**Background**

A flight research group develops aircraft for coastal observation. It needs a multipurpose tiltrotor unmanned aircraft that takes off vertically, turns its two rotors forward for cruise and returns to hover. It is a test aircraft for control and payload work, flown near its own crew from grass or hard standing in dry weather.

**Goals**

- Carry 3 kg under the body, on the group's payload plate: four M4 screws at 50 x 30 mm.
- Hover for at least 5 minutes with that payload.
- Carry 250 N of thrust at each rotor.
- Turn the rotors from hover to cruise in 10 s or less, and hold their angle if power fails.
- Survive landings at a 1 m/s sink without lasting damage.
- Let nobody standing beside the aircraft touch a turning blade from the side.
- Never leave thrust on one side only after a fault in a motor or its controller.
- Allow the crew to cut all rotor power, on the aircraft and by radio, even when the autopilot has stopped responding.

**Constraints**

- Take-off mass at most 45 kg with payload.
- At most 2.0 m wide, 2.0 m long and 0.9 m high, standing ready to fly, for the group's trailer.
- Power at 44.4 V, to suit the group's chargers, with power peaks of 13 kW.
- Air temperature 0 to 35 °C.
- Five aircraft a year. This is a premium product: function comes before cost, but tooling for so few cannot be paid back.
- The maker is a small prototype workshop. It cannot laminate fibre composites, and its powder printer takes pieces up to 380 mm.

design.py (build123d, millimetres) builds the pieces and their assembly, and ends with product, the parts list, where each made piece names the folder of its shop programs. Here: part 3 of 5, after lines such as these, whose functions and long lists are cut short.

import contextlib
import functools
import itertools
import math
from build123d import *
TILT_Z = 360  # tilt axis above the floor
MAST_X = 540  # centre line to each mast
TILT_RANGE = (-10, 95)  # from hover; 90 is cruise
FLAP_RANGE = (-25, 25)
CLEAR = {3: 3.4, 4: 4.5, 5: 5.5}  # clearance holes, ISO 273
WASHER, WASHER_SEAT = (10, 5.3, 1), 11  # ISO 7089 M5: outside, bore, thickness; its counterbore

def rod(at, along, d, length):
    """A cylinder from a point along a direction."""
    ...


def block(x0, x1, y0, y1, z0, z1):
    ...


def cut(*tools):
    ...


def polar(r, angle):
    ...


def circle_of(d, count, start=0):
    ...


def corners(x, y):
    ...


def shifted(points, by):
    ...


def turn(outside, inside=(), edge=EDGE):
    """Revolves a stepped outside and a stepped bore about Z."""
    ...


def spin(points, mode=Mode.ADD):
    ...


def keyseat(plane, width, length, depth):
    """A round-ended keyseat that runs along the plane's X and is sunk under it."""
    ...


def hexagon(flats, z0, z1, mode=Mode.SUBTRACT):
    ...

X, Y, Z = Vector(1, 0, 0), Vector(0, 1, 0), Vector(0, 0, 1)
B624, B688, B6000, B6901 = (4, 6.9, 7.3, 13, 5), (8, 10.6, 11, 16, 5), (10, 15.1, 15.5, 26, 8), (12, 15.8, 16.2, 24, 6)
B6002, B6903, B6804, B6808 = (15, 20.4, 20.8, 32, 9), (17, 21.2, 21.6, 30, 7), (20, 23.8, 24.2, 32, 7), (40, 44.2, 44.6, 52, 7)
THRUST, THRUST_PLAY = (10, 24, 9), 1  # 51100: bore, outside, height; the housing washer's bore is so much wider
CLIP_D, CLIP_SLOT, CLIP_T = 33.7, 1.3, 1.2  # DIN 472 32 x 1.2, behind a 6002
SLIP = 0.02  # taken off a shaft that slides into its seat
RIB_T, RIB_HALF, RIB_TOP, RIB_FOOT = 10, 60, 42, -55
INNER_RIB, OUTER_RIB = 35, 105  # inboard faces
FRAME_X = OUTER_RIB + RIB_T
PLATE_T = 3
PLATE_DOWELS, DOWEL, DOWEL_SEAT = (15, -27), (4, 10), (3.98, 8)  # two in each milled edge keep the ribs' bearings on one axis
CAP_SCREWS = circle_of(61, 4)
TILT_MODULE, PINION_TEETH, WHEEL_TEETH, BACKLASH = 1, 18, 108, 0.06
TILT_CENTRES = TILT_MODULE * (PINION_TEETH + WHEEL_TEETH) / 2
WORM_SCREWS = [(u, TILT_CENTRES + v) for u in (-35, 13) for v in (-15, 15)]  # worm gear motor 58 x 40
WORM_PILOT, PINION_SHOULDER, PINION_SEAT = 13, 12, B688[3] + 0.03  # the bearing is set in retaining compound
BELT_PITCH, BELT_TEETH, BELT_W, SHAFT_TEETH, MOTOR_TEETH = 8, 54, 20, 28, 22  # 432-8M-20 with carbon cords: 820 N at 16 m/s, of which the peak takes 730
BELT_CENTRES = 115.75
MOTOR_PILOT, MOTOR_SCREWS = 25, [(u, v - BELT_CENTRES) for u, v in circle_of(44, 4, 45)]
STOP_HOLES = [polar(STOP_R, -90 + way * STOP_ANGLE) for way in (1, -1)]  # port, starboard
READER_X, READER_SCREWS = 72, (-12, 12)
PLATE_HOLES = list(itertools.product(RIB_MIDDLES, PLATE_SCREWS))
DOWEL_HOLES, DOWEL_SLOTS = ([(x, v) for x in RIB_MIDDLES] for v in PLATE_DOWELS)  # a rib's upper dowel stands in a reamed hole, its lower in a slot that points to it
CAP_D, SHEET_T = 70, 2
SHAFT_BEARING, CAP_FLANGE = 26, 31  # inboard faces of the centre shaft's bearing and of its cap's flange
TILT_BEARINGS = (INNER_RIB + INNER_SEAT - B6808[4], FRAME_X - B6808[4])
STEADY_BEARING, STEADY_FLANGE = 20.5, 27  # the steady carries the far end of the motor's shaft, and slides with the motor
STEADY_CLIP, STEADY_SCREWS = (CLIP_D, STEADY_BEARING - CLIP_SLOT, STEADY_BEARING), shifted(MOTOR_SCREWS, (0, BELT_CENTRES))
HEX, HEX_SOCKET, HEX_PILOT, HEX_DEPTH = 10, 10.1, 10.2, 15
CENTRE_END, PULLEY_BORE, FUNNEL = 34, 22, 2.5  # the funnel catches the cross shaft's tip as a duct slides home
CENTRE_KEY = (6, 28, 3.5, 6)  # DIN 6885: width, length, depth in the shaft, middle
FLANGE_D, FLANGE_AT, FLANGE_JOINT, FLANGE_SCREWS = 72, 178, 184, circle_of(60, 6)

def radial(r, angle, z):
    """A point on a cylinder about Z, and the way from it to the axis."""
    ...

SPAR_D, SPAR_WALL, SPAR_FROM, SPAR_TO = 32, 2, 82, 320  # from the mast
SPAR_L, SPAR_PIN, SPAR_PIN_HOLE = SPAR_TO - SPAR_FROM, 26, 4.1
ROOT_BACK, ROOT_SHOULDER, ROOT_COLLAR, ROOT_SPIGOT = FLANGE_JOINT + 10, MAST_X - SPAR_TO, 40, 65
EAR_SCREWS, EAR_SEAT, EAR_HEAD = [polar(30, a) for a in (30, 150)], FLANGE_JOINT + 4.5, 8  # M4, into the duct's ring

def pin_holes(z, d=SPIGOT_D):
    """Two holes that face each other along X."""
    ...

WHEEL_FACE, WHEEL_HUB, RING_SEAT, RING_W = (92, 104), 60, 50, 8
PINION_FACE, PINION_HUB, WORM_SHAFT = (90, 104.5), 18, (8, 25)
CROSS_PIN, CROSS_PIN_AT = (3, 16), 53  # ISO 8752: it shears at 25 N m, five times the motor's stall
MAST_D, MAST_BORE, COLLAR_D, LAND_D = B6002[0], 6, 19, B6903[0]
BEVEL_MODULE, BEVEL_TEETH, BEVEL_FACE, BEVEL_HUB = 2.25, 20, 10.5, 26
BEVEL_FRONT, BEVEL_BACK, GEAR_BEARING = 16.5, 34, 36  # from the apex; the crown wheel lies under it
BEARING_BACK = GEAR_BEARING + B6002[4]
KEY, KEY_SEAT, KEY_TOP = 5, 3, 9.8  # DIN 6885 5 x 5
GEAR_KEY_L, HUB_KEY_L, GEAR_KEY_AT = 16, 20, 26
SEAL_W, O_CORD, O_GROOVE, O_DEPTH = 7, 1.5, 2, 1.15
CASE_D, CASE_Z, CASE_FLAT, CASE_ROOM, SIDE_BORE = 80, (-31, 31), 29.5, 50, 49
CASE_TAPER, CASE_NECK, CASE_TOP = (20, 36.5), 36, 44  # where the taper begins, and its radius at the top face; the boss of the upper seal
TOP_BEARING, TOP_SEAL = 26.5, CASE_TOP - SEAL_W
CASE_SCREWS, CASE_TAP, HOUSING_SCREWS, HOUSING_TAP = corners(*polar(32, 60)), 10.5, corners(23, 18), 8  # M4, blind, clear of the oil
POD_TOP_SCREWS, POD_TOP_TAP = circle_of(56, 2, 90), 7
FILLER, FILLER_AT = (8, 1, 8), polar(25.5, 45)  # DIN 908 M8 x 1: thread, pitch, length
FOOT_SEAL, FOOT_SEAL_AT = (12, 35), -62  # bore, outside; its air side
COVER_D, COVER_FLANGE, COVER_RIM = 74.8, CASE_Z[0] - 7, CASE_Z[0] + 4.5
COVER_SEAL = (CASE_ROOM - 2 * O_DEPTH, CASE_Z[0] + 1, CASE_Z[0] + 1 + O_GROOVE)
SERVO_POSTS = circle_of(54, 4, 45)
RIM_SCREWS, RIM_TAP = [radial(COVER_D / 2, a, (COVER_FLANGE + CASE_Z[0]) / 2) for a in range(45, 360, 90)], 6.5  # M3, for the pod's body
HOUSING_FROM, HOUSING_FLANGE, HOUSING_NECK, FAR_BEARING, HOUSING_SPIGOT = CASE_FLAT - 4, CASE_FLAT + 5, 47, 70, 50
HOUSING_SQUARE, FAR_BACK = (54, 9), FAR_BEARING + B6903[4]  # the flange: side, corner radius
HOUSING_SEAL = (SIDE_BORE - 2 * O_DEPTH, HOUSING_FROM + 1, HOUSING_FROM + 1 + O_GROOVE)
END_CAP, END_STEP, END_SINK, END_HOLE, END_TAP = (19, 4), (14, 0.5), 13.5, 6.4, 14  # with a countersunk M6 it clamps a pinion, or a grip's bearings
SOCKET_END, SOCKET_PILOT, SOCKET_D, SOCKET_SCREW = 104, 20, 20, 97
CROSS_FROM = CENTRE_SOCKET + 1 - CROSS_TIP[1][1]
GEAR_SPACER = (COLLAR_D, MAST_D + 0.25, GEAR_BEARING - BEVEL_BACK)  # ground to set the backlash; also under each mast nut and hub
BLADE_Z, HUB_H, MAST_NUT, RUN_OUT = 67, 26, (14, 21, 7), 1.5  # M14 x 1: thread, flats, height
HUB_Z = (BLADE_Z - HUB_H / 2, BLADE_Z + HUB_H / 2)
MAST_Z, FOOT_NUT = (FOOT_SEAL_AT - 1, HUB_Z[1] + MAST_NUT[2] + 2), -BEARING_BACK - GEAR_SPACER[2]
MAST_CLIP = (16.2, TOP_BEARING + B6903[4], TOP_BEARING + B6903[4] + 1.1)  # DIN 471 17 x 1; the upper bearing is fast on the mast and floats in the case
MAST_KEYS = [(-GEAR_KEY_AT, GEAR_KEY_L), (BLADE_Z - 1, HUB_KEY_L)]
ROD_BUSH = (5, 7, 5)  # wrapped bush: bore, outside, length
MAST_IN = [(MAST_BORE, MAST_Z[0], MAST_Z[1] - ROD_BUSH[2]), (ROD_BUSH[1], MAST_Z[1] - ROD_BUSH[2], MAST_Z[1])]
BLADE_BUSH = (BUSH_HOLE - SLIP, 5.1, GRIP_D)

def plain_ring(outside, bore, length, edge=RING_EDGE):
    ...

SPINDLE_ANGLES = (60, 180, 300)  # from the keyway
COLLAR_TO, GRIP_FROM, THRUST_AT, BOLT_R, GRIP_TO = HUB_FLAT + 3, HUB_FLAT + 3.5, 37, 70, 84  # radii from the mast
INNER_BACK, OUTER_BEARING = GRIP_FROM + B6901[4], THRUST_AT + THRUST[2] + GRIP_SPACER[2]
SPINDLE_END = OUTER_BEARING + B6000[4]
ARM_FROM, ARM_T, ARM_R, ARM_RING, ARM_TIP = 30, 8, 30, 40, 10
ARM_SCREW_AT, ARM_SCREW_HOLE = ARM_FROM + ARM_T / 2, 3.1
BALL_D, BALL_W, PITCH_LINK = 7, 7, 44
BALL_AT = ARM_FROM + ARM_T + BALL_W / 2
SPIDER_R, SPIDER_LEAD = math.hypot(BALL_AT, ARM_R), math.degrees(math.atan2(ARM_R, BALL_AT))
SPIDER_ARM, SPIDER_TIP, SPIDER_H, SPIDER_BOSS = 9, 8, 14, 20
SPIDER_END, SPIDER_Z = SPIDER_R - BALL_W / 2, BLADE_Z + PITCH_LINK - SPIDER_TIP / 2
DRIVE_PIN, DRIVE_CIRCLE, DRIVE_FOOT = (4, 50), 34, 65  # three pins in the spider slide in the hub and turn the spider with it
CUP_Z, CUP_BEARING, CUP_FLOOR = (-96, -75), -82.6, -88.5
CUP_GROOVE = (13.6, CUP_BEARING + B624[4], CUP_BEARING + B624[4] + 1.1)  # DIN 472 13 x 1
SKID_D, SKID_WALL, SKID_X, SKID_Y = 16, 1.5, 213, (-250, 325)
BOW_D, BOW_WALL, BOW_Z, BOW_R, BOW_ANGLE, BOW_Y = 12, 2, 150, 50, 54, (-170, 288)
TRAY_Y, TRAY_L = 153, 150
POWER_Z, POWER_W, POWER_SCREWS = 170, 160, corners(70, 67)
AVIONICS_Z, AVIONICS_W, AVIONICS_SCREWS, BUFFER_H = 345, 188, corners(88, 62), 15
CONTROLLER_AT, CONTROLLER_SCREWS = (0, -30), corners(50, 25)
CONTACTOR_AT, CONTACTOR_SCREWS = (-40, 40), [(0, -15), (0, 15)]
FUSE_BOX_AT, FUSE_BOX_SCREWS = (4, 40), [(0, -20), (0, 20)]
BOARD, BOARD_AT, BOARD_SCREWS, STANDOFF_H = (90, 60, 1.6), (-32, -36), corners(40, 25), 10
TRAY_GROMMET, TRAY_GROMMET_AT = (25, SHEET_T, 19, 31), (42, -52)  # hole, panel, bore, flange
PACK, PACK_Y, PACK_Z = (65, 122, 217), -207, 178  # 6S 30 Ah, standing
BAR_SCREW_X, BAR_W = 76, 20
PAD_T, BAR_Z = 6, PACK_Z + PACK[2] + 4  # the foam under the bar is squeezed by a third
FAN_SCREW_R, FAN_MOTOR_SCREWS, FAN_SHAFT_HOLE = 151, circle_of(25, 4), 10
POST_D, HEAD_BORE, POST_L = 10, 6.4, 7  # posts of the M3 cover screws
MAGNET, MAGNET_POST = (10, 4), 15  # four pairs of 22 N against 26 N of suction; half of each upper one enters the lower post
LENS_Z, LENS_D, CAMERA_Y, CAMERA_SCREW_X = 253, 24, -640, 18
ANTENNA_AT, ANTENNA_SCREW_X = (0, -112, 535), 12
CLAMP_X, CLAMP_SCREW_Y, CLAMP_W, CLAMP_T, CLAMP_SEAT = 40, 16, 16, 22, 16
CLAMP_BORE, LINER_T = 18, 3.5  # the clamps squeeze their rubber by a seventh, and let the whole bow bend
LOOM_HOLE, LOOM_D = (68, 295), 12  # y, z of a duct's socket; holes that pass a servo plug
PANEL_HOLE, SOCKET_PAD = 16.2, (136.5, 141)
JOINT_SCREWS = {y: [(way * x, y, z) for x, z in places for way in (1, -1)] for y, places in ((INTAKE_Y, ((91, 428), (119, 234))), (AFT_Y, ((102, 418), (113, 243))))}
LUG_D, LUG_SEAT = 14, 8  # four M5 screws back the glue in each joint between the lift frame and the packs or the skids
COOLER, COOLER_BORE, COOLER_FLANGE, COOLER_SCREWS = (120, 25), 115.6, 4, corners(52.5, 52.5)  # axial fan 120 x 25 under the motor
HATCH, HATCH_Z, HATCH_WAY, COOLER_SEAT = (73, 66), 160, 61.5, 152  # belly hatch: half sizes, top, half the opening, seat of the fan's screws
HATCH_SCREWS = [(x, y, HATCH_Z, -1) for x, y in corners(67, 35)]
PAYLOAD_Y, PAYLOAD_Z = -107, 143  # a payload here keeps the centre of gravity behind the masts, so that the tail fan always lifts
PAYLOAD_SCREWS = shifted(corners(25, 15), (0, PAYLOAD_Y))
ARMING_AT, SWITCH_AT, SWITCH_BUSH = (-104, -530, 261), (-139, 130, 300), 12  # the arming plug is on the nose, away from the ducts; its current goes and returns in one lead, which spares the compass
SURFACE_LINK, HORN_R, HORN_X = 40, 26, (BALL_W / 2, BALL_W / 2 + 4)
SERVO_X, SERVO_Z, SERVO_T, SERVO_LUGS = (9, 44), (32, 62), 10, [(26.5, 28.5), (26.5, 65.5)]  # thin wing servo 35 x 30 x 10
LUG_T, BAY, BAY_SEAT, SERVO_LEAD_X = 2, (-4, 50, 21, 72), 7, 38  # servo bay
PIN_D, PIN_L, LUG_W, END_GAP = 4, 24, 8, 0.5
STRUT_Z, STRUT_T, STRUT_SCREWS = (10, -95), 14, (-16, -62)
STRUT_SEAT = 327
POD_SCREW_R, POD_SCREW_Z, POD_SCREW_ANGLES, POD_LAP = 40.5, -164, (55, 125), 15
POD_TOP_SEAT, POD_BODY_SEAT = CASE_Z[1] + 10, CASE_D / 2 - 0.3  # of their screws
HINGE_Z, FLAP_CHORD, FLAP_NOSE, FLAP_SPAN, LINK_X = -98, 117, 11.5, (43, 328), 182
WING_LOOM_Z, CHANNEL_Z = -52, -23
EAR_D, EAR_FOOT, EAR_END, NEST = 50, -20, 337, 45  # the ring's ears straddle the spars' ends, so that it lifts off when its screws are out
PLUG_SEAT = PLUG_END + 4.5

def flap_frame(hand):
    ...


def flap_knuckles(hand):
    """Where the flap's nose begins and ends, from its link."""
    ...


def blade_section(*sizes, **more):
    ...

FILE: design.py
def make_magnet():
    with BuildPart() as magnet:
        turn([(MAGNET[0], 0, MAGNET[1])], edge=0)
    return magnet.part


def make_tube_plug():
    with BuildPart() as plug:
        turn([(SKID_D - 2 * SKID_WALL - 2.4, -11, 0), (SKID_D, 0, 3)], edge=0)
        fillet(plug.edges().sort_by(Axis.Z)[-1], 1.2)
        add([rod((0, 0, -2.4 * k), Z, SKID_D - 2 * SKID_WALL, 0.9) for k in range(1, 5)])  # ribs, as they lie in the tube
        cut(rod((0, 0, 0), -Z, SKID_D - 2 * SKID_WALL - 4.8, 11))
    return plug.part


def make_rod_bush():
    return plain_ring(ROD_BUSH[1], ROD_BUSH[0] + 0.04, ROD_BUSH[2])


SERVO_STANDOFF = 70


def make_standoff(length):  # M3, its stud toward -Z
    with BuildPart() as standoff:
        hexagon(5.5, 0, length, Mode.ADD)
        add(rod((0, 0, 0), -Z, 3, 6))
        cut(rod((0, 0, length), -Z, 3, 7))
    return standoff.part


def make_grommet(hole, panel, bore, flange):  # the panel lies under z = 0
    with BuildPart() as grommet:
        turn([(flange, -panel - 2, -panel), (hole, -panel, 0), (flange, 0, 2)], [(bore, -panel - 2, 2)])
    return grommet.part


def make_bow_liner():  # half a ring about X, above z = 0
    with BuildPart() as liner:
        add(rod((-CLAMP_W / 2, 0, 0), X, BOW_D + 2 * LINER_T, CLAMP_W))
        cut(rod((-CLAMP_W / 2, 0, 0), X, BOW_D, CLAMP_W), block(-CLAMP_W, CLAMP_W, -20, 20, -20, 1))
    return liner.part


def make_battery_pad():
    with BuildPart() as pad:
        Box(2 * PACK[0] - 6, BAR_W, PAD_T, align=(Align.CENTER, Align.CENTER, Align.MAX))
    return pad.part


def make_tray_damper():
    with BuildPart() as damper:
        turn([(4, -10, 0), (BUFFER_H, 0, BUFFER_H), (4, BUFFER_H, BUFFER_H + 10)])
    return damper.part


# ---------------------------------------------------------------- bought units
MOTOR_D, MOTOR_L, MOTOR_SHAFT, MOTOR_KEY = 110, 60, 15, (5, 20, 3, 10)
MOTOR_FACE = INNER_RIB + RIB_T
PULLEY_HUB = (14, 22)
BELT_RADII = [n * BELT_PITCH / (2 * math.pi) for n in (SHAFT_TEETH, MOTOR_TEETH)]
BELT_LEAN = math.asin((BELT_RADII[0] - BELT_RADII[1]) / BELT_CENTRES)
BELT_RUN, BELT_LAND, BELT_BACK = BELT_CENTRES * math.cos(BELT_LEAN), 0.7, 1.5
SHAFT_PHASE = 180 / BEVEL_TEETH  # the keys of the shaft line lean so far, which puts a gap of each pinion over its crown wheel


def make_motor_stator():
    with BuildPart() as stator:
        turn([(MOTOR_PILOT - 0.04, -3, 0), (MOTOR_D - 6, 0, 12), (MOTOR_D - 13, 12, MOTOR_L - 8)], [(MOTOR_SHAFT + 0.04, -3, MOTOR_L - 8)])
        cut(*(rod((u, v, 0), Z, 5, 10) for u, v in STEADY_SCREWS))
        cut(*(rod((x, y, 4), Z, 12, MOTOR_L).fuse(rod((x, y, 7), (x, y, 0), 7, MOTOR_D / 2)) for x, y in circle_of(70, 12)))  # air ways past the windings
    return stator.part


def make_motor_rotor():
    with BuildPart() as rotor:
        turn([(MOTOR_D, 13, MOTOR_L)], edge=2)
        cut(rod((0, 0, 13), Z, MOTOR_D - 12, MOTOR_L - 20.5))
        cut(*(rod((x, y, 13), Z, 12, MOTOR_L - 14.5).fuse(rod((x, y, MOTOR_L - 4.5), (x, y, 0), 4.5, MOTOR_D / 2)) for x, y in circle_of(70, 12)))  # the end bell is its fan
        add(rod((0, 0, MOTOR_L - 5), -Z, MOTOR_SHAFT, MOTOR_L - 5 + MOTOR_FACE + STEADY_BEARING + B6002[4]))
        keyseat(Plane((MOTOR_SHAFT / 2, 0, MOTOR_KEY[3] - MOTOR_FACE), x_dir=Z, z_dir=X), *MOTOR_KEY[:3])
    return rotor.part


def make_pulley(wheel, bore, key):
    r, teeth = BELT_RADII[wheel], (SHAFT_TEETH, MOTOR_TEETH)[wheel]
    phase = math.degrees(math.pi / 2 - BELT_LEAN + (BELT_PITCH / 2, BELT_RUN - BELT_PITCH / 2)[wheel] / r) - 180 - SHAFT_PHASE
    face, top = BELT_W / 2 + 1, bore / 2 - key[2] + key[0]
    with BuildPart() as pulley:
        with BuildSketch(Plane.XY.offset(-face)):
            Circle(r - BELT_LAND)
            with PolarLocations(r - BELT_LAND, teeth, phase):
                SlotOverall(6.8, 5.2, mode=Mode.SUBTRACT)
        extrude(amount=2 * face)
        add([rod((0, 0, way * face), Z * way, 2 * r + 5, PULLEY_HUB[0] - face) for way in (1, -1)])
        add(rod((0, 0, PULLEY_HUB[0]), Z, 2 * top + 17, PULLEY_HUB[1] - PULLEY_HUB[0]))
        cut(rod((0, 0, -20), Z, bore, 50), block(0, top + 0.3, -key[0] / 2, key[0] / 2, -20, 30), rod((0, 0, sum(PULLEY_HUB) / 2), X, 5, 40))
    return pulley.part


def belt_point(s, h):
    """The point s along the loop and h outside the pitch line; the motor lies toward +X."""
    (r1, r2), a = BELT_RADII, BELT_LEAN
    if s < BELT_RUN:
        return (r1 + h) * math.sin(a) + s * math.cos(a), (r1 + h) * math.cos(a) - s * math.sin(a)
    s -= BELT_RUN
    if s < r2 * (math.pi - 2 * a):
        return BELT_CENTRES + (r2 + h) * math.sin(a + s / r2), (r2 + h) * math.cos(a + s / r2)
    s -= r2 * (math.pi - 2 * a)
    if s < BELT_RUN:
        return BELT_CENTRES + (r2 + h) * math.sin(a) - s * math.cos(a), -(r2 + h) * math.cos(a) - s * math.sin(a)
    t = a - math.pi / 2 - (s - BELT_RUN) / r1
    return (r1 + h) * math.cos(t), (r1 + h) * math.sin(t)


def make_belt():
    tooth = [(-2.7, 0), (-2.2, 1.6), (-1, 3), (1, 3), (2.2, 1.6), (2.7, 0)]
    with BuildPart() as belt:
        with BuildSketch(Plane.XY.offset(-BELT_W / 2)):
            Polygon(*(belt_point(k * BELT_PITCH / 2, BELT_BACK) for k in range(2 * BELT_TEETH - 1, -1, -1)), align=None)
            inside = [belt_point((k + 0.5) * BELT_PITCH + u, -BELT_LAND - depth) for k in range(BELT_TEETH) for u, depth in tooth]
            Polygon(*inside[::-1], align=None, mode=Mode.SUBTRACT)
        extrude(amount=BELT_W, dir=Z)
    return belt.part


def make_tilt_motor():
    with BuildPart() as motor:
        add([block(-40, 18, -20, 20, -33, 0), rod((-40, 0, -16.5), -X, 31.5, 52), rod((0, 0, 0), Z, WORM_PILOT - 0.04, 2)])
        add([block(-98, -92, y - 1.5, y + 1.5, -17, -16) for y in (-9, 9)])
        cut(rod((0, 0, -20), Z, WORM_SHAFT[0] + 0.04, 30), *(rod((u, v - TILT_CENTRES, 0), -Z, 4, 8) for u, v in WORM_SCREWS))
    return motor.part


def make_tilt_motor_shaft():
    with BuildPart() as shaft:
        turn([(WORM_SHAFT[0] - SLIP, -20, WORM_SHAFT[1])])
        cut(rod((0, -5, CROSS_PIN_AT - INNER_RIB), Y, CROSS_PIN[0], 10))
    return shaft.part


ENCODER_D = 69


def make_encoder_ring():
    return plain_ring(ENCODER_D, RING_SEAT + 0.04, RING_W, 0.4)


def make_encoder_reader():
    with BuildPart() as reader:
        add(block(-RIB_HALF, -ENCODER_D / 2 - 0.3, -17.5, 17.5, -5, 5))
        cut(*(rod((-RIB_HALF, v, 0), X, 3, 8) for v in READER_SCREWS))
    return reader.part


def make_bevel_gear():
    r, root2 = BEVEL_MODULE * BEVEL_TEETH / 2, math.sqrt(2)
    cone, inv = r * root2, lambda a: math.tan(a) - a
    on_back = lambda h, t=0: Vector(r + h / root2, t, r - h / root2)
    small, tip, root, heel = 1 - BEVEL_FACE / cone, on_back(BEVEL_MODULE), on_back(-1.25 * BEVEL_MODULE), on_back(-2.2 * BEVEL_MODULE)
    flank = []
    for h in (-1.25, -0.7, -0.35, 0, 0.35, 0.7, 1.1):
        rho = cone + h * BEVEL_MODULE
        angle = (math.pi * BEVEL_MODULE / 2 + 0.1) / (2 * cone) - inv(math.radians(20)) + inv(math.acos(min(cone * math.cos(math.radians(20)) / rho, 1)))
        flank.append((rho * math.cos(angle) - cone, rho * math.sin(angle)))
    outline = [on_back(h, t) for h, t in flank] + [on_back(2 * BEVEL_MODULE)] + [on_back(h, -t) for h, t in flank[::-1]]
    gap = Solid.make_loft([Wire.make_polygon([p * f for p in outline]) for f in (0.55, 1.2)], True)
    with BuildPart() as gear:
        spin([(MAST_D / 2, BEVEL_FRONT), (root.X * small - 0.1, BEVEL_FRONT), (tip.X * small, tip.Z * small), (tip.X, tip.Z), (heel.X, heel.Z), (BEVEL_HUB / 2, heel.Z),
              (BEVEL_HUB / 2, BEVEL_BACK), (MAST_D / 2, BEVEL_BACK)])
        cut(*(gap.rotate(Axis.Z, (k + 0.5) * 360 / BEVEL_TEETH) for k in range(BEVEL_TEETH)), block(0, KEY_TOP, -KEY / 2, KEY / 2, 0, BEVEL_BACK))
    return gear.part


PITCH_SERVO_Z, PITCH_TRAVEL = COVER_FLANGE - SERVO_STANDOFF, 9.3


def make_pitch_servo():
    with BuildPart() as servo:
        with BuildSketch():
            RectangleRounded(46, 46, 4)
            with Locations(*SERVO_POSTS):
                Circle(CLEAR[3] / 2, mode=Mode.SUBTRACT)
        extrude(amount=-3)
        add(block(-20, 20, -10, 10, -70, -3))
        cut(rod((0, 0, 0), -Z, 8.06, 30 + PITCH_TRAVEL))
    return servo.part


def make_pitch_servo_rod():
    with BuildPart() as servo_rod:
        turn([(8, -30, CUP_Z[0] - PITCH_SERVO_Z), (5, CUP_Z[0] - PITCH_SERVO_Z, CUP_Z[0] - PITCH_SERVO_Z + 7)], edge=0.3)
    return servo_rod.part


def make_wing_servo():
    with BuildPart() as servo:
        add(block(*SERVO_X, -SERVO_T / 2, SERVO_T / 2, *SERVO_Z))
        add([block(x - 4, x + 4, -LUG_T / 2, LUG_T / 2, z - 4, z + 4) for x, z in SERVO_LUGS])
        cut(*(rod((x, -2, z), Y, 2.4, 4) for x, z in SERVO_LUGS), rod((SERVO_X[0], 0, SURFACE_LINK), X, 5.04, 10))
    return servo.part


def make_servo_horn():
    with BuildPart() as horn:
        with BuildSketch(Plane.YZ.offset(HORN_X[0])):
            with Locations((-HORN_R / 2, SURFACE_LINK)):
                SlotCenterToCenter(HORN_R, 8)
            with Locations((-HORN_R, SURFACE_LINK)):
                Circle(3 / 2, mode=Mode.SUBTRACT)
        extrude(amount=HORN_X[1] - HORN_X[0])
        add(rod((HORN_X[1], 0, SURFACE_LINK), X, 5, SERVO_X[0] + 10 - HORN_X[1]))
    return horn.part


def make_ball_link(centres, twist=0):
    with BuildPart() as link:
        add(rod((4.5, 0, 0), X, 3, centres - 9))
        for x, way, angle in ((0, 1, 0), (centres, -1, twist)):
            add(rod((x + way * 4, 0, 0), X * way, 4.2, 10))
            with Locations(Location((x, 0, 0), (angle, 0, 0))):
                Cylinder(5, 4.4)
                Sphere(BALL_D / 2 + 0.02, mode=Mode.SUBTRACT)
    return link.part


def make_link_ball():
    with BuildPart() as ball:
        Sphere(BALL_D / 2)
        Cylinder(2.3, BALL_W)
        Cylinder(3.1 / 2, BALL_W, mode=Mode.SUBTRACT)
    return ball.part


FAN_MOTOR_H, PROPELLER_D, PROPELLER_HUB = 34, 279, 10


def make_fan_stator():
    with BuildPart() as stator:
        turn([(36, 0, 7), (35, 7, FAN_MOTOR_H - 5)], [(5.04, 0, FAN_MOTOR_H - 5)])
        cut(*(rod((x, y, 0), Z, 3, 6) for x, y in FAN_MOTOR_SCREWS))
    return stator.part


def make_fan_rotor():
    with BuildPart() as rotor:
        turn([(42, 8, FAN_MOTOR_H)], edge=1.5)
        cut(rod((0, 0, 8), Z, 36, FAN_MOTOR_H - 13))
        add(rod((0, 0, 1), Z, 5, FAN_MOTOR_H + 17))
    return rotor.part


def make_propeller():
    rows = [(8, 12, 5, 30), (35, 26, 3.5, 28), (75, 28, 2.6, 16), (115, 20, 1.8, 11), (PROPELLER_D / 2 - 0.5, 10, 1.4, 9)]
    wing_blade = Solid.make_loft([blade_section(*row, 1, cone=0) for row in rows]).moved(Pos(0, 0, PROPELLER_HUB * 0.72))
    with BuildPart() as propeller:
        turn([(24, 0, PROPELLER_HUB)], [(5.1, 0, PROPELLER_HUB)])
        add([wing_blade.rotate(Axis.Z, angle) for angle in (50, 170, 290)])
    return propeller.part


COOLER_HUB, COOLER_STRUT = 42, 3.4


def make_cooler_frame():  # it blows toward -Z
    side, depth = COOLER
    with BuildPart() as frame:
        with BuildSketch(Plane.XY, Plane.XY.offset(depth - COOLER_FLANGE)):
            RectangleRounded(side, side, 6)
            with Locations(*COOLER_SCREWS):
                Circle(4.3 / 2, mode=Mode.SUBTRACT)
        extrude(amount=COOLER_FLANGE)
        add(rod((0, 0, 0), Z, side - 0.4, depth))
        cut(rod((0, 0, 0), Z, COOLER_BORE, depth))
        with BuildSketch():
            Circle(COOLER_HUB / 2)
            for angle in (0, 90):
                Rectangle(COOLER_BORE + 1, 4.4, rotation=angle)
        extrude(amount=COOLER_STRUT)
    return frame.part


def make_cooler_rotor():
    low, high = COOLER_STRUT + 0.4, COOLER[1] - 0.5
    rows = [(COOLER_HUB / 2 - 5, 22, 2, 48), (COOLER_BORE / 2 - 5, 32, 1.6, 28)]
    vane = Solid.make_loft([blade_section(*row, 1, cone=0) for row in rows]).moved(Pos(0, 0, 15.5))
    with BuildPart() as rotor:
        turn([(COOLER_HUB, low, high)], edge=1.5)
        add([vane.rotate(Axis.Z, k * 360 / 7) for k in range(7)])
    return rotor.part


def make_box(size, holes=(), terminals=(), studs=()):
    """An electrical unit in its case, with M3 holes underneath, and keyed sockets and studs for cable lugs on top."""
    with BuildPart() as unit:
        with BuildSketch():
            RectangleRounded(*size[:2], 3)
        extrude(amount=size[2])
        for x, y in holes:
            cut(rod((x, y, 0), Z, 3, 8))
        for places, (d, height) in ((terminals, (8, TERMINAL_H)), (studs, STUD)):
            for x, y in places:
                add(rod((x, y, size[2]), Z, d, height))
    return unit.part


TERMINAL_H, STUD = 4, (12, 12)  # a stud with its lug, under its boot
CONTROLLER, CONTROLLER_POLES, CONTROLLER_STUDS = (116, 62, 34), [(48, 18), (30, 18)], [(-44, -16), (-24, 18), (14, -16), (30, -16), (46, -16)]
CONTACTOR, CONTACTOR_POLES, CONTACTOR_STUDS = (44, 44, 52), [(-12, 15)], [(-12, 0), (12, -15.5)]
FUSE, FUSE_STUDS = (56, 22, 26), [(-18, 0), (18, 0)]
FUSE_BOX, FUSE_BOX_POLES = (34, 56, 52), [(x, y) for x in (10, -10) for y in (20, -20)]
FAN_CONTROLLER, FAN_CONTROLLER_AT, FAN_CONTROLLER_POLES = (30, 56, 14), (44, 40), [(8, -20), (-8, -20), (0, 0), (0, 20)]
AUTOPILOT, AUTOPILOT_AT, AUTOPILOT_POLES = (90, 45, 26), (-33, 26), [(x, y) for y in (-12, 12) for x in range(-39, 40, 13)]
CONVERTER, CONVERTER_AT, CONVERTER_POLES = (56, 40, 20), (48, 26), [(20, -10), (0, -10), (-18, -10), (-18, 10), (2, 10)]
RADIO, RADIO_AT, RADIO_POLES = (50, 28, 14), (50, -18), [(-14, 0), (6, 0), (19, 0)]
RADIO_REGULATOR, RADIO_REGULATOR_AT, RADIO_REGULATOR_POLES = (18, 28, 10), (69.5, -52), [(0, 8), (0, -8)]
BACKUP, BACKUP_AT, BACKUP_POLES = (98, 24, 34), (24, 62), [(-40, 4)]
REGULATOR, REGULATOR_AT, REGULATOR_POLES = (44, 22, 12), (-52, 62), [(-15, 4), (0, 4), (15, 4)]
AIR_DATA, DISTRIBUTOR, DISTRIBUTOR_Z = (30, 30, 12), (30, 20, 12), PITCH_SERVO_Z - 30
PACK_SOCKET, PACK_SOCKET_Y, PACK_PLUG, PACK_POLES = (48, 24, 12), -38, 22, (-16, 0, 16)  # minus, cell and thermistor pins, plus

def plug_tongue():
    """The keyed section of a pack's plug."""
    with BuildSketch(Plane((0, PACK_SOCKET_Y, PACK[2] + 2))) as tongue:
        Rectangle(PACK_SOCKET[0] - 5, PACK_SOCKET[1] - 5)
        chamfer(tongue.vertices().group_by(Axis.X)[0], 5)
    return tongue.sketch


def make_battery():
    with BuildPart() as pack:
        add(make_box(PACK))
        with Locations((0, PACK_SOCKET_Y, PACK[2])):
            Box(*PACK_SOCKET, align=(Align.CENTER, Align.CENTER, Align.MIN))
        extrude(plug_tongue(), PACK_SOCKET[2], dir=Z, mode=Mode.SUBTRACT)
    return pack.part


def make_battery_plug():  # in the pack's coordinates
    with BuildPart() as plug:
        with BuildSketch(Plane((0, PACK_SOCKET_Y, PACK[2] + PACK_SOCKET[2]))):
            RectangleRounded(*PACK_SOCKET[:2], 3)
        extrude(amount=PACK_PLUG)
        extrude(plug_tongue(), PACK_SOCKET[2], dir=Z)
    return plug.part


def make_antenna():
    with BuildPart() as antenna:
        with BuildSketch():
            RectangleRounded(44, 44, 8)
        extrude(amount=15)
        fillet(antenna.edges().group_by(Axis.Z)[-1], 3)
        cut(*(rod((way * ANTENNA_SCREW_X, 0, 0), Z, 3, 6) for way in (1, -1)))
    return antenna.part


def make_camera():  # it looks along Z
    with BuildPart() as camera:
        Cylinder(LENS_D / 2, 28, align=(Align.CENTER, Align.CENTER, Align.MIN))
        with Locations((0, 0, 28)):
            Sphere(LENS_D / 2 - 0.5)
        add([block(-23, 23, -13, 13, -3, 0), block(-13, 13, -13, 13, -26, -3)])
        cut(*(rod((way * CAMERA_SCREW_X, 0, 0), -Z, 3.2, 3) for way in (1, -1)))
    return camera.part


def make_panel_socket():
    with BuildPart() as socket:
        turn([(16, -16, 0), (20, 0, 2)])
        cut(rod((0, 0, 2), -Z, 10, 12))
    return socket.part


def make_arming_plug():
    with BuildPart() as plug:
        turn([(10, -10, 2), (16, 2, 14)])
    return plug.part


ELBOW_AT, ELBOW_L = 23, 22
ELBOW_WAY = Vector(0, -LOOM_HOLE[0], TILT_Z - LOOM_HOLE[1]).normalized()  # toward the tilt axis, so that both ends of the tilt take the same length of loom


def make_duct_plug():  # its cable leaves along X
    with BuildPart() as plug:
        turn([(10, -10, 2), (19, 2, 16), (14, 16, 30)])
        add(rod((0, 0, ELBOW_AT), X, 10, ELBOW_L))
    return plug.part


SWITCH_BODY = (20, 30, 26)


def make_master_switch():  # the panel lies over z = 0
    with BuildPart() as switch:
        Box(*SWITCH_BODY, align=(Align.CENTER, Align.CENTER, Align.MAX))
        add([rod((0, 0, 0), Z, SWITCH_BUSH, 14), rod((0, 0, 12), (0, 0.15, 1), 5, 18)])
    return switch.part


# ---------------------------------------------------------------- assembly: each fit() places a copy, gives it its body and adds its step to the order
# Screws and plain nuts in metal are set with threadlocker, which no join names
PLACES, BODIES, JOINS, JOINTS, LOOPS, COUPLES, DRIVES, STEPS = {}, {"frame": []}, [], [], [], [], [], [[]]
SIDES = {1: "port", -1: "starboard"}
ROTOR_PHASE = 66  # azimuth of the first blade
HERE = Location()


def plain(v):
    return [round(c, 4) for c in v]


def at(origin, z_dir=Z, x_dir=None):
    return Plane(origin=origin, z_dir=z_dir, x_dir=x_dir).location


def point(frame, p=(0, 0, 0)):
    return (frame * Pos(*p)).position


def heading(frame, v=Z):
    return point(frame, v) - frame.position


def place(piece, where, body="frame"):
    PLACES.setdefault(piece, []).append(where)
    BODIES.setdefault(body, []).append(name := f"{piece}-{len(PLACES[piece])}")
    return name


def put(names, way, travel, **more):
    STEPS[-1].append({"put": names, "from": plain(way.normalized()), "travel": travel, **more})


def fit(piece, where, body="frame", way=Z, travel=40, **joins):
    """The copy comes from its own way; joins name the copies that it is glued to or pressed in."""
    put([name := place(piece, where, body)], heading(where, way), travel)
    for how, others in joins.items():
        JOINS.extend([name, other, how] for other in ([others] if isinstance(others, str) else others))
    return name


def fit_all(piece, places, body="frame", travel=40, **joins):
    """Like fasteners that go in side by side."""
    put(names := [place(piece, where, body) for where in places], heading(places[0]), travel)
    JOINS.extend([name, other, how] for how, other in joins.items() for name in names)
    return names


def fit_with_washers(piece, seats, body="frame", travel=40):
    fit_all("Washer M5", seats, body, travel)
    fit_all(piece, [seat * Pos(0, 0, WASHER[2]) for seat in seats], body, travel)


def fit_unit(parts, way, travel=40):
    """The fixed and the moving parts of a bought unit."""
    put(names := [place(*part) for part in parts], way, travel)
    return names


def fit_bearing(name, where, outer, inner, way=Z, travel=40):
    return fit_unit([(f"Bearing {name} outer ring", where, outer), (f"Bearing {name} inner ring", where, inner)], heading(where, way), travel)


@contextlib.contextmanager
def group(name, way, travel):
    """What is built aside and goes in as one."""
    STEPS.append([])
    yield
    steps = STEPS.pop()
    STEPS[-1].append({"group": name, "steps": [{"put": steps[0]["put"]}, *steps[1:]]})
    put(["@" + name], way, travel)


def joint(name, on, moves, where, axis, limits=None, kind="hinge"):
    JOINTS.append({"name": name, "type": kind, "on": on, "moves": moves, "at": plain(where), "axis": plain(axis), **({"range": list(limits)} if limits else {})})


def side_frame(hand):
    return at((0, 0, TILT_Z), X * hand, Y * hand)


def shaft_frame(x, hand, z=TILT_Z):
    return at((x, 0, z), X * hand, (0, *polar(1, 90 + SHAFT_PHASE)))


def fit_pulley(piece, frame, body, bore, key):
    fit(f"Key {key[0]}x{key[1]}", frame * at((bore / 2 - key[2], 0, key[3]), X, Z), body, travel=15)
    pulley = fit(piece, frame, body, -Z, 70)
    fit("Set screw M5x8", frame * at((bore / 2 - key[2] + key[0] + 8, 0, sum(PULLEY_HUB) / 2), X), body, travel=25)
    return pulley


def fit_inner_rib(hand):
    frame, side = side_frame(hand), SIDES[hand]
    rib = fit("Inner rib", frame)
    fit_bearing("6808", frame * Pos(0, 0, TILT_BEARINGS[0]), "frame", f"{side} duct", -Z)
    fit("Bearing cap", frame, way=-Z)
    fit_all("Screw M3x12", [frame * at((u, v, CAP_FLANGE), -Z) for u, v in CAP_SCREWS])
    fit_bearing("6804", frame * Pos(0, 0, SHAFT_BEARING), "frame", "centre shaft", -Z)
    seat = frame * Pos(0, TILT_CENTRES, INNER_RIB)
    motor = fit_unit([("Tilt motor", seat), ("Tilt motor shaft", seat, f"{side} tilt pinion")], X * -hand)
    fit_all("Screw M4x16", [frame * Pos(u, v, INNER_RIB + RIB_T) for u, v in WORM_SCREWS])
    DRIVES.append({"joint": f"{side} tilt", "by": motor, "rated": 20, "peak": 30, "speed": 10, "brake": True})
    return rib


def fit_tilt_gears(hand):
    frame, side = side_frame(hand), SIDES[hand]
    duct, above = f"{side} duct", frame * Pos(0, TILT_CENTRES, 0)
    pinion = fit("Tilt pinion", above, f"{side} tilt pinion")
    fit("Spring pin", above * at((0, -CROSS_PIN[1] / 2, CROSS_PIN_AT), Y), f"{side} tilt pinion", travel=25, press=pinion)
    with group(f"{side} outer rib", X * hand, 60):
        rib = fit("Outer rib", frame)
        fit_bearing("6808", frame * Pos(0, 0, TILT_BEARINGS[1]), "frame", duct)
        fit("Bearing retainer", frame * Pos(0, 0, FRAME_X))
        fit_all("Button screw M3x8", [frame * Pos(u, v, FRAME_X + SHEET_T) for u, v in CAP_SCREWS])
        JOINS.append([fit_bearing("688", above * Pos(0, 0, TILT_BEARINGS[1]), "frame", f"{side} tilt pinion")[0], rib, "glue"])
        fit("Screw M6x10", frame * at((*STOP_HOLES[hand < 0], OUTER_RIB), -Z))
        wheel = fit("Tilt wheel", frame, duct, -Z, 60)
        fit("Encoder ring", frame * Pos(0, 0, READER_X - RING_W / 2), duct, -Z, glue=wheel)
    joint(f"{side} tilt", "frame", duct, point(frame, (0, 0, OUTER_RIB)), X, TILT_RANGE)
    joint(f"{side} tilt pinion", "frame", f"{side} tilt pinion", point(above, (0, 0, INNER_RIB)), X)
    COUPLES.append({"follows": f"{side} tilt pinion", "drive": f"{side} tilt", "ratio": -WHEEL_TEETH / PINION_TEETH, "between": [pinion, wheel]})
    return rib


def fit_centre_frame():
    motor_z = TILT_Z - BELT_CENTRES
    inner = {1: fit_inner_rib(1)}
    motor = fit_unit([("Motor stator", side_frame(1) * Pos(0, -BELT_CENTRES, MOTOR_FACE)), ("Motor rotor", shaft_frame(MOTOR_FACE, 1, motor_z), "motor")], X, 80)
    fit_with_washers("Bolt M5x20", [side_frame(1) * at((u, v, INNER_RIB), -Z) for u, v in MOTOR_SCREWS])
    small = fit_pulley("Motor pulley", shaft_frame(0, 1, motor_z), "motor", MOTOR_SHAFT, MOTOR_KEY)
    with group("centre shaft", -X, 80):
        fit("Centre shaft", shaft_frame(0, 1), "centre shaft")
        large = fit_pulley("Shaft pulley", shaft_frame(0, 1), "centre shaft", PULLEY_BORE, CENTRE_KEY)
    STEPS[-1].append({"put": [place("Belt", at((0, 0, TILT_Z), X, -Z))], "in_place": "wound"})  # it goes on with the motor's pulley, the motor slid up
    with group("starboard inner rib", -X, 80):
        inner[-1] = fit_inner_rib(-1)
        steady = side_frame(-1) * Pos(0, -BELT_CENTRES, 0)
        with group("motor steady", X, 30):
            fit("Motor steady", steady)
            fit_bearing("6002", steady * Pos(0, 0, STEADY_BEARING), "frame", "motor", -Z)
            fit("Bore circlip 32", steady * Pos(0, 0, STEADY_BEARING - CLIP_T), way=-Z, travel=15)
        fit_with_washers("Bolt M5x20", [steady * Pos(u, v, MOTOR_FACE) for u, v in STEADY_SCREWS])
    outer = {hand: fit_tilt_gears(hand) for hand in SIDES}
    for hand in SIDES:
        frame, plate = side_frame(hand), at((0, -hand * RIB_HALF, TILT_Z), Y * -hand, X * hand)
        for x, v in DOWEL_HOLES + DOWEL_SLOTS:
            rib = (inner if abs(x) < OUTER_RIB else outer)[hand * round(math.copysign(1, x))]
            fit("Frame dowel", plate * Pos(x, v, PLATE_T - DOWEL[1]), travel=20, press=rib)
        with group(f"{SIDES[hand]} frame plate", Y * -hand, 60):
            fit("Frame plate", plate)
            fit("Encoder reader", frame * Pos(0, 0, READER_X), way=X)
            fit_all("Screw M3x8", [plate * Pos(READER_X, v, PLATE_T) for v in READER_SCREWS])
        fit_all("Screw M4x12", [plate * Pos(x, v, PLATE_T) for x, v in PLATE_HOLES])
    joint("centre shaft", "frame", "centre shaft", (0, 0, TILT_Z), X)
    JOINTS[-1]["after"] = {f"{side} tilt": 0 for side in SIDES.values()}  # the shafts turn at any tilt, which the worms hold
    joint("motor", "frame", "motor", (MOTOR_FACE, 0, motor_z), X)
    COUPLES.append({"follows": "motor", "drive": "centre shaft", "between": [small, large], "belt": "Belt-1"})
    DRIVES.append({"joint": "centre shaft", "by": motor, "rated": 21, "peak": 26, "speed": 26000})  # hover at 43 kg takes 18.4 N m; the peak lifts 1.25 times the weight


def fit_surface(name, frame, on, pieces, ends, hand):
    """A flap or an elevator in its wing, with its servo and link."""
    servo = fit_unit([("Wing servo", frame, on), ("Servo horn", frame, f"{name} horn")], heading(frame, Y), 60)
    fit(pieces[0], frame, on, Y)
    fit_all("Tapping screw 2.2x13", [frame * at((x, BAY_SEAT, z), Y) for x, z in SERVO_LUGS], on)
    surface = fit(pieces[1], frame, name, -Z, 60)
    for x, way in zip(ends, (-hand, hand)):
        fit("Hinge pin", frame * at((x - way * (PIN_L - LUG_W), 0, 0), X * way), name, travel=70, glue=surface)
    low, high = (frame * at((0, -HORN_R, z), -X, Z) for z in (0, SURFACE_LINK))
    fit_unit([("Surface link", low, f"{name} link"), ("Link ball", low, name), ("Link ball", high, f"{name} horn")], heading(frame, -Y))
    fit("Screw M3x12", high * Pos(0, 0, BALL_W / 2), f"{name} horn", travel=20)
    fit("Screw M3x16", low * Pos(0, 0, BALL_W / 2), name, travel=20)
    fit("Lock nut M3", frame * at((HORN_X[1], -HORN_R, 0), X), name, travel=12)
    axis = heading(frame, X)
    joint(name, on, name, point(frame), axis, FLAP_RANGE)
    joint(f"{name} horn", on, f"{name} horn", point(frame, (SERVO_X[0], 0, SURFACE_LINK)), axis)
    joint(f"{name} link", name, f"{name} link", point(low), axis)
    LOOPS.append({"between": [f"{name} link", f"{name} horn"], "at": plain(point(high)), "type": "ball"})
    DRIVES.append({"joint": name, "by": servo, "rated": 1, "peak": 1.2, "speed": 400})
    return surface


def fit_end_cap(where, body):
    fit("End cap", where, body)
    fit("Countersunk screw M6x16", where * Pos(0, 0, END_CAP[1]), body)


def fit_mast(box, mast, duct, rotor):
    down = Rot(180, 0, 0)
    shaft = fit("Mast", mast, rotor)
    fit("Rod bush", mast * Pos(0, 0, MAST_IN[1][1]), rotor, press=shaft)
    fit_bearing("6903", box * Pos(0, 0, TOP_BEARING), duct, rotor, travel=80)
    fit("Shaft circlip 17", mast * Pos(0, 0, MAST_CLIP[1]), rotor, travel=70)
    fit("Key 5x16", mast * at((MAST_D / 2 - KEY_SEAT, 0, -GEAR_KEY_AT), X, Z), rotor, travel=10)
    crown = fit("Bevel gear", mast * down, rotor, travel=70)
    fit("Gear spacer", mast * down * Pos(0, 0, BEVEL_BACK), rotor)
    with group(f"{rotor} gear cover", -Z, 60):
        cover = fit("Gear cover", box, duct)
        fit("O-ring 47x1.5", box * Pos(0, 0, COVER_SEAL[1] + O_GROOVE / 2), duct, travel=15)
        fit_bearing("6002", box * down * Pos(0, 0, GEAR_BEARING), duct, rotor)
        fit("Bore circlip 32", box * down * Pos(0, 0, BEARING_BACK), duct, travel=25)
    fit("Gear spacer", mast * down * Pos(0, 0, BEARING_BACK), rotor)
    fit("Mast nut", mast * Pos(0, 0, FOOT_NUT) * down, rotor)
    fit("Shaft seal 12", box * Pos(0, 0, FOOT_SEAL_AT), duct, -Z, 20, press=cover)
    return crown


def fit_housing(frame, duct):
    housing = fit("Pinion housing", frame, duct)
    fit("O-ring 46x1.5", frame * Pos(0, 0, HOUSING_SEAL[1] + O_GROOVE / 2), duct, -Z, 15)
    return housing


def fit_gearbox(hand):
    side, pod = SIDES[hand], Pos(hand * MAST_X, 0, TILT_Z)
    duct, rotor, box, mast = f"{side} duct", f"{side} rotor", pod * Rot(0, 0, 90 - 90 * hand), pod * Rot(0, 0, ROTOR_PHASE + SPINDLE_ANGLES[0])
    case = fit("Gear case", box, duct)
    with group(f"{side} mast", -Z, 130):
        crown = fit_mast(box, mast, duct, rotor)
    fit_all("Screw M4x16", [box * at((x, y, COVER_FLANGE), -Z) for x, y in CASE_SCREWS], duct)
    fit("Shaft seal 17", box * at((0, 0, CASE_TOP), -Z), duct, -Z, 60, press=case)
    inboard, outboard = (box * at((0, 0, 0), X * way, Y) for way in (-1, 1))
    line, cross, seal = shaft_frame(hand * MAST_X, -hand), f"{side} cross shaft", at((0, 0, FAR_BEARING), -Z)
    with group(f"{side} pinion", X * -hand, 60):
        housings = {-hand: fit_housing(inboard, duct)}
        fit_bearing("6903", inboard * Pos(0, 0, FAR_BEARING), duct, cross, -Z, 70)
        fit("Shaft seal 17", inboard * seal, duct, travel=60, press=housings[-hand])
        fit_bearing("6002", inboard * Pos(0, 0, GEAR_BEARING), duct, cross, -Z)
        fit("Bore circlip 32", inboard * Pos(0, 0, GEAR_BEARING - CLIP_T), duct, -Z, 20)
        with group(cross, X * -hand, 130):
            fit("Pinion shaft", line, cross)
            fit("Cross shaft", shaft_frame(hand * CROSS_FROM, hand), cross, -Z)
            fit("Set screw M4x4", line * at((0, HEX / 2 + 4, SOCKET_SCREW), Y), cross, travel=15)
        fit("Gear spacer", line * Pos(0, 0, BEVEL_BACK), cross, -Z)
        key = place("Key 5x16", line * at((MAST_D / 2 - KEY_SEAT, 0, GEAR_KEY_AT), X, Z), cross)
        STEPS[-1].append({"put": [key], "path": [plain(heading(line, X * (KEY_SEAT + 0.5))), plain(heading(line, -Z * 25))]})
        pinion = fit("Bevel gear", line, cross, -Z)
        fit_end_cap(line * at((0, 0, BEVEL_FRONT), -Z), cross)
    with group(f"{side} outer housing", X * hand, 40):
        housings[hand] = fit_housing(outboard, duct)
        fit("Sealing cap", outboard * at((0, 0, FAR_BACK), -Z), duct, travel=70, press=housings[hand])
    for frame in (inboard, outboard):
        fit_all("Screw M4x12", [frame * Pos(x, y, HOUSING_FLANGE) for x, y in HOUSING_SCREWS], duct)
    fit("Sealing ring", box * Pos(*FILLER_AT, CASE_Z[1]), duct)
    fit("Filler plug", box * Pos(*FILLER_AT, CASE_Z[1] + 1), duct)
    fit_all("Standoff M3x70", [box * at((x, y, COVER_FLANGE), -Z) for x, y in SERVO_POSTS], duct)
    with group(f"{side} pitch unit", -Z, 245):
        seat = box * Pos(0, 0, PITCH_SERVO_Z)
        servo = fit_unit([("Pitch servo", seat, duct), ("Pitch servo rod", seat, f"{side} slider")], Z)
        fit("Pitch cup", box, f"{side} slider")
        with group(f"{side} pitch rod", Z, 40):
            fit("Pitch rod", mast, f"{side} spider")
            fit_bearing("624", box * Pos(0, 0, CUP_BEARING), f"{side} slider", f"{side} spider", -Z)
            fit("Nut M4", mast * at((0, 0, CUP_BEARING), -Z), f"{side} spider")
        fit("Bore circlip 13", box * Pos(0, 0, CUP_GROOVE[1]), f"{side} slider", travel=230)
        fit("Servo distributor", box * at((-20, 0, DISTRIBUTOR_Z), -X, Z), duct, glue=servo[0])  # on tape
    fit_all("Screw M3x8", [box * at((x, y, PITCH_SERVO_Z - 3), -Z) for x, y in SERVO_POSTS], duct, 90)
    joint(cross, duct, cross, point(line, (0, 0, GEAR_BEARING)), X)
    LOOPS.append({"between": [cross, "centre shaft"], "at": plain(point(shaft_frame(0, hand), (0, HEX / 2, SHAFT_BEARING))), "axis": plain(X)})
    joint(rotor, duct, rotor, point(pod, (0, 0, TOP_BEARING)), Z)
    joint(f"{side} collective", duct, f"{side} slider", point(seat), Z, (-PITCH_TRAVEL, PITCH_TRAVEL), "slide")
    joint(f"{side} spider", rotor, f"{side} spider", point(pod, (0, 0, MAST_Z[1])), Z, (-PITCH_TRAVEL, PITCH_TRAVEL), "slide")
    LOOPS.append({"between": [f"{side} spider", f"{side} slider"], "at": plain(point(pod, (0, 0, CUP_BEARING + B624[4] / 2))), "axis": plain(Z)})
    COUPLES.append({"follows": rotor, "drive": cross, "ratio": -hand, "between": [crown, pinion]})
    DRIVES.append({"joint": f"{side} collective", "by": servo, "rated": 300, "peak": 400, "speed": 32})  # three blades ask 210 N at most
    return housings


def fit_head(hand):
    side, pod = SIDES[hand], Pos(hand * MAST_X, 0, TILT_Z)
    rotor, spider, mast = f"{side} rotor", f"{side} spider", pod * Rot(0, 0, ROTOR_PHASE + SPINDLE_ANGLES[0])
    blades = [(f"{side} blade {k + 1}", pod * Pos(0, 0, BLADE_Z) * Rot(0, 0, ROTOR_PHASE + 120 * k)) for k in range(3)]
    fit("Gear spacer", mast * Pos(0, 0, HUB_Z[0] - GEAR_SPACER[2]), rotor, travel=100)
    fit("Key 5x20", mast * at((MAST_D / 2 - KEY_SEAT, 0, MAST_KEYS[1][0]), X, Z), rotor, travel=10)
    with group(f"{side} head", Z, 120):
        fit("Hub", mast, rotor)
        for name, frame in blades:
            out = frame * at((0, 0, 0), X, Z)
            fit("Spindle", out, rotor)
            with group(f"{name} grip", heading(frame, X), 40):
                fit("Grip", out, name)
                fit("Pitch arm", frame * at((ARM_SCREW_AT - hand * ARM_T / 2, 0, 0), X * hand, Y * hand), name, Z * hand, 70)
                fit("Screw M3x12", frame * Pos(ARM_SCREW_AT, 0, ARM_RING / 2), name)
                fit_bearing("6901", out * Pos(0, 0, GRIP_FROM), name, rotor, -Z)
            fit_unit([("Thrust housing washer", out * Pos(0, 0, THRUST_AT), name), ("Thrust shaft washer", out * Pos(0, 0, THRUST_AT + THRUST[2] / 2), rotor)], heading(out), 60)
            fit("Grip spacer", out * Pos(0, 0, THRUST_AT + THRUST[2]), rotor, travel=60)
            fit_bearing("6000", out * Pos(0, 0, OUTER_BEARING), name, rotor, travel=60)
            fit_end_cap(out * Pos(0, 0, SPINDLE_END + END_STEP[1]), rotor)
            with group(f"{name} root", heading(frame, X), 60):
                fit("Root sleeve", out, name, -Z, 60, glue=fit(f"{side.title()} blade", frame, name))
            under = frame * at((BOLT_R, 0, -BLADE_BUSH[2] / 2), -Z)
            fit("Blade bush", frame * Pos(BOLT_R, 0, -BLADE_BUSH[2] / 2), name)
            fit("Screw M5x40", frame * Pos(BOLT_R, 0, BLADE_BUSH[2] / 2), name, travel=60)
            fit("Washer M5", under, name)
            fit("Lock nut M5", under * Pos(0, 0, WASHER[2]), name)
            joint(name, rotor, name, point(out, (0, 0, ARM_SCREW_AT)), heading(out) * hand)
    fit("Mast nut", mast * Pos(0, 0, HUB_Z[1]), rotor, travel=70)
    with group(f"{side} spider", Z, 70):
        arms = pod * Rot(0, 0, ROTOR_PHASE + hand * SPIDER_LEAD)
        star = fit("Spider", arms * Pos(0, 0, SPIDER_Z), spider)
        fit_all("Drive pin", [arms * at((x, y, DRIVE_FOOT + DRIVE_PIN[1]), -Z) for x, y in circle_of(DRIVE_CIRCLE, 3)], spider, press=star)
    fit("Lock nut M4", mast * Pos(0, 0, SPIDER_Z + SPIDER_H), spider)
    for name, frame in blades:
        low = frame * at((BALL_AT, hand * ARM_R, 0), X, Z)
        high = low * Pos(PITCH_LINK, 0, 0) * Rot(hand * SPIDER_LEAD, 0, 0)
        fit_unit([(f"{side.title()} pitch link", low, f"{name} link"), ("Link ball", low, name), ("Link ball", high, spider)], heading(frame, Vector(2, hand, 0).normalized()), 25)
        fit("Screw M3x12", low * Pos(0, 0, BALL_W / 2), name, travel=20)
        fit("Screw M3x12", high * Pos(0, 0, BALL_W / 2), spider, travel=20)
        joint(f"{name} link", name, f"{name} link", point(low), heading(low))
        LOOPS.append({"between": [f"{name} link", spider], "at": plain(point(high)), "type": "ball"})


def fit_duct(hand):
    side, pod = SIDES[hand], Pos(hand * MAST_X, 0, TILT_Z)
    duct, box = f"{side} duct", pod * Rot(0, 0, 90 - 90 * hand)
    frame, housings = side_frame(hand), fit_gearbox(hand)
    for way, piece in ((1, "Right"), (-1, "Left")):
        name, along = f"{side} {'outer' if way == hand else 'inner'} flap", pod * at((0, 0, 0), X * way, Y)
        spar = fit("Spar", along * Pos(0, 0, SPAR_FROM), duct, travel=460, glue=housings[way])
        with group(f"{name} wing", X * way, 510):
            fit(f"{piece} wing", pod, duct, glue=spar)
            fit_surface(name, pod * flap_frame(way), duct, ("Flap servo cover", f"{piece} flap"), flap_knuckles(way), way)
        if way == hand:
            fit("Spar plug", along, duct, travel=60, glue=spar)
        else:
            fit("Loom grommet", pod * at((way * FLAP_SPAN[1], 0, WING_LOOM_Z), X * way), duct, travel=25)
            fit("Root fitting", frame, duct, -Z, 290, glue=spar)
        for z in (SPAR_FROM + SPAR_PIN, SPAR_TO - SPAR_PIN):
            for spot, inward in pin_holes(z, SPAR_D):
                fit("Button screw M4x6", along * at(spot, -Vector(inward)), duct, travel=20)
    fit("Pod top", pod, duct, travel=110)
    fit_all("Button screw M3x16", [pod * Pos(x, y, POD_TOP_SEAT) for x, y in POD_TOP_SCREWS], duct)
    with group(f"{side} pod", -Z, 240):
        body = fit("Pod body", pod, duct)
        for angle in (180, 0):
            fit("Strut", pod * Rot(0, 0, angle), duct, Y, glue=body)
        fit("Pod tail", pod, duct, -Z)
        for angle in POD_SCREW_ANGLES:
            spot, way = radial(POD_SCREW_R, angle, POD_SCREW_Z)
            fit("Tapping screw 2.2x9.5", pod * at(spot, -Vector(way)), duct, travel=20)
    for spot, inward in RIM_SCREWS:
        fit("Button screw M3x8", pod * at(Vector(spot) - Vector(inward) * (POD_BODY_SEAT - COVER_D / 2), -Vector(inward)), duct, travel=20)
    with group(f"{side} ring", Z, 240):
        ears = [place("Outer segment", box * Rot(0, 0, -NEST), duct), place("Inner segment", box * Rot(0, 0, 180 - NEST), duct)]
        put(ears, Z, 0)
        for u, v in EAR_SCREWS:
            fit("Insert M4", frame * at((u, v, ROOT_BACK), -Z), duct, travel=20, press=ears[1])
        for angle in (0, 180):
            fit("Front segment", pod * Rot(0, 0, angle - NEST), duct, X - Y, 140, glue=ears)
    for angle in (0, 180):
        fit_all("Tapping screw 2.9x16", [pod * Rot(0, 0, angle) * at((0, -STRUT_SEAT, z), -Y) for z in STRUT_SCREWS], duct)
    fit_with_washers("Screw M5x16", [box * at((PLUG_SEAT, 0, 0), X)], duct)
    fit_all("Screw M4x16", [frame * at((u, v, EAR_SEAT), -Z) for u, v in EAR_SCREWS], duct, 20)
    fit("Trunnion", frame, duct, -Z, 180)
    fit_with_washers("Screw M5x16", [frame * at((u, v, FLANGE_AT), -Z) for u, v in FLANGE_SCREWS], duct)
    fit_head(hand)


def fit_inserts(shell, d, places):
    for where in places:
        fit(f"Insert M{d}", where, travel=20, press=shell)  # knurled and melted in


def fit_joint_screws(y):
    """From inside the hull; they come in through the open deck."""
    for x, _, z in JOINT_SCREWS[y]:
        seat, path = at((x, y - LUG_SEAT, z), -Y), [[0, -20, 0], [-x / 2, 0, 0], [0, 0, ANTENNA_AT[2] - z]]
        for piece, where in (("Washer M5", seat), ("Screw M5x16", seat * Pos(0, 0, WASHER[2]))):
            STEPS[-1].append({"put": [place(piece, where)], "path": path})


def cover_places(screws, length=0):
    return [at((x, y, z + up * length), Z * up) for x, y, z, up in screws]


def clamp_places(y, depth=0):
    return [at((x, y + dy, BOW_Z - depth), -Z) for x, dy in corners(CLAMP_X, CLAMP_SCREW_Y)]


POWER_TRAY, AVIONICS_TRAY = Pos(0, TRAY_Y, POWER_Z + SHEET_T), Pos(0, TRAY_Y, AVIONICS_Z + SHEET_T)


def fit_electrics(shell):
    fit_inserts(shell, 4, [Pos(x, TRAY_Y + y, POWER_Z) for x, y in POWER_SCREWS] + [Pos(x, TRAY_Y + y, AVIONICS_Z - BUFFER_H) for x, y in AVIONICS_SCREWS])
    with group("power tray", Z, 300):
        tray = fit("Power tray", POWER_TRAY * Pos(0, 0, -SHEET_T))
        for piece, spot, screws in (("Motor controller", CONTROLLER_AT, CONTROLLER_SCREWS), ("Contactor", CONTACTOR_AT, CONTACTOR_SCREWS), ("Fuse box", FUSE_BOX_AT, FUSE_BOX_SCREWS)):
            fit(piece, POWER_TRAY * Pos(*spot), travel=70)
            fit_all("Button screw M3x8", [POWER_TRAY * at((x, y, -SHEET_T), -Z) for x, y in shifted(screws, spot)])
        fit("Fan controller", POWER_TRAY * Pos(*FAN_CONTROLLER_AT), travel=70, glue=tray)  # on heat-conducting tape
    fit_all("Screw M4x8", [POWER_TRAY * Pos(x, y) for x, y in POWER_SCREWS], travel=100)
    fit("Master switch", at(Vector(SWITCH_AT) + X * 14, -X, Y), way=-Z)
    fit("Switch nut", at(Vector(SWITCH_AT) + X * 6, -X), travel=30)
    for hand in SIDES:
        seat = at((hand * SOCKET_PAD[1], *LOOM_HOLE), X * hand, ELBOW_WAY)
        socket = fit("Duct socket", seat)
        fit("Panel nut", at((hand * SOCKET_PAD[0], *LOOM_HOLE), X * -hand, Y), travel=20)
        fit("Duct plug", seat, press=socket)  # its ring is screwed on by hand
    for x, y in AVIONICS_SCREWS:
        STEPS[-1].append({"put": [place("Tray damper", Pos(x, TRAY_Y + y, AVIONICS_Z - BUFFER_H))], "path": [[0, 0, 20], [-x / 4, 0, 0], [0, 0, 160]]})
    with group("avionics tray", Z, 130):
        tray = fit("Avionics tray", AVIONICS_TRAY * Pos(0, 0, -SHEET_T))
        fit("Tray grommet", AVIONICS_TRAY * Pos(*TRAY_GROMMET_AT), travel=20)
        posts = shifted(BOARD_SCREWS, BOARD_AT)
        fit_all("Standoff M3x10", [AVIONICS_TRAY * Pos(x, y) for x, y in posts])
        fit_all("Lock nut M3", [AVIONICS_TRAY * at((x, y, -SHEET_T), -Z) for x, y in posts])
        fit("Tilt board", AVIONICS_TRAY * Pos(*BOARD_AT, STANDOFF_H))
        fit_all("Button screw M3x8", [AVIONICS_TRAY * Pos(x, y, STANDOFF_H + BOARD[2]) for x, y in posts])
        for piece, spot in (("Autopilot", AUTOPILOT_AT), ("Converter", CONVERTER_AT), ("Radio", RADIO_AT), ("Radio regulator", RADIO_REGULATOR_AT), ("Backup battery", BACKUP_AT), ("Backup regulator", REGULATOR_AT)):
            fit(piece, AVIONICS_TRAY * Pos(*spot), travel=50, glue=tray)  # on hook-and-loop tape
    fit_all("Lock nut M4", [AVIONICS_TRAY * Pos(x, y) for x, y in AVIONICS_SCREWS])


def fit_belly(shell):
    fit_inserts(shell, 4, [at((x, y, PAYLOAD_Z), -Z) for x, y in PAYLOAD_SCREWS])
    fit_inserts(shell, 3, cover_places(HATCH_SCREWS))
    seat = Pos(0, 0, HATCH_Z)
    with group("belly hatch", -Z, 60):
        fit("Belly hatch", HERE)
        fit_unit([("Cooling fan frame", seat), ("Cooling fan rotor", seat, "cooling fan")], Z)
        fit_all("Screw M4x20", [at((x, y, COOLER_SEAT), -Z) for x, y in COOLER_SCREWS])
        for x, y in COOLER_SCREWS:
            STEPS[-1].append({"put": [place("Lock nut M4", seat * Pos(x, y, COOLER_FLANGE))], "path": [[0, 0, 9], [x / 2, y / 2, 0]]})
    fit_all("Button screw M3x12", cover_places(HATCH_SCREWS, POST_L))
    joint("cooling fan", "frame", "cooling fan", point(seat), Z)
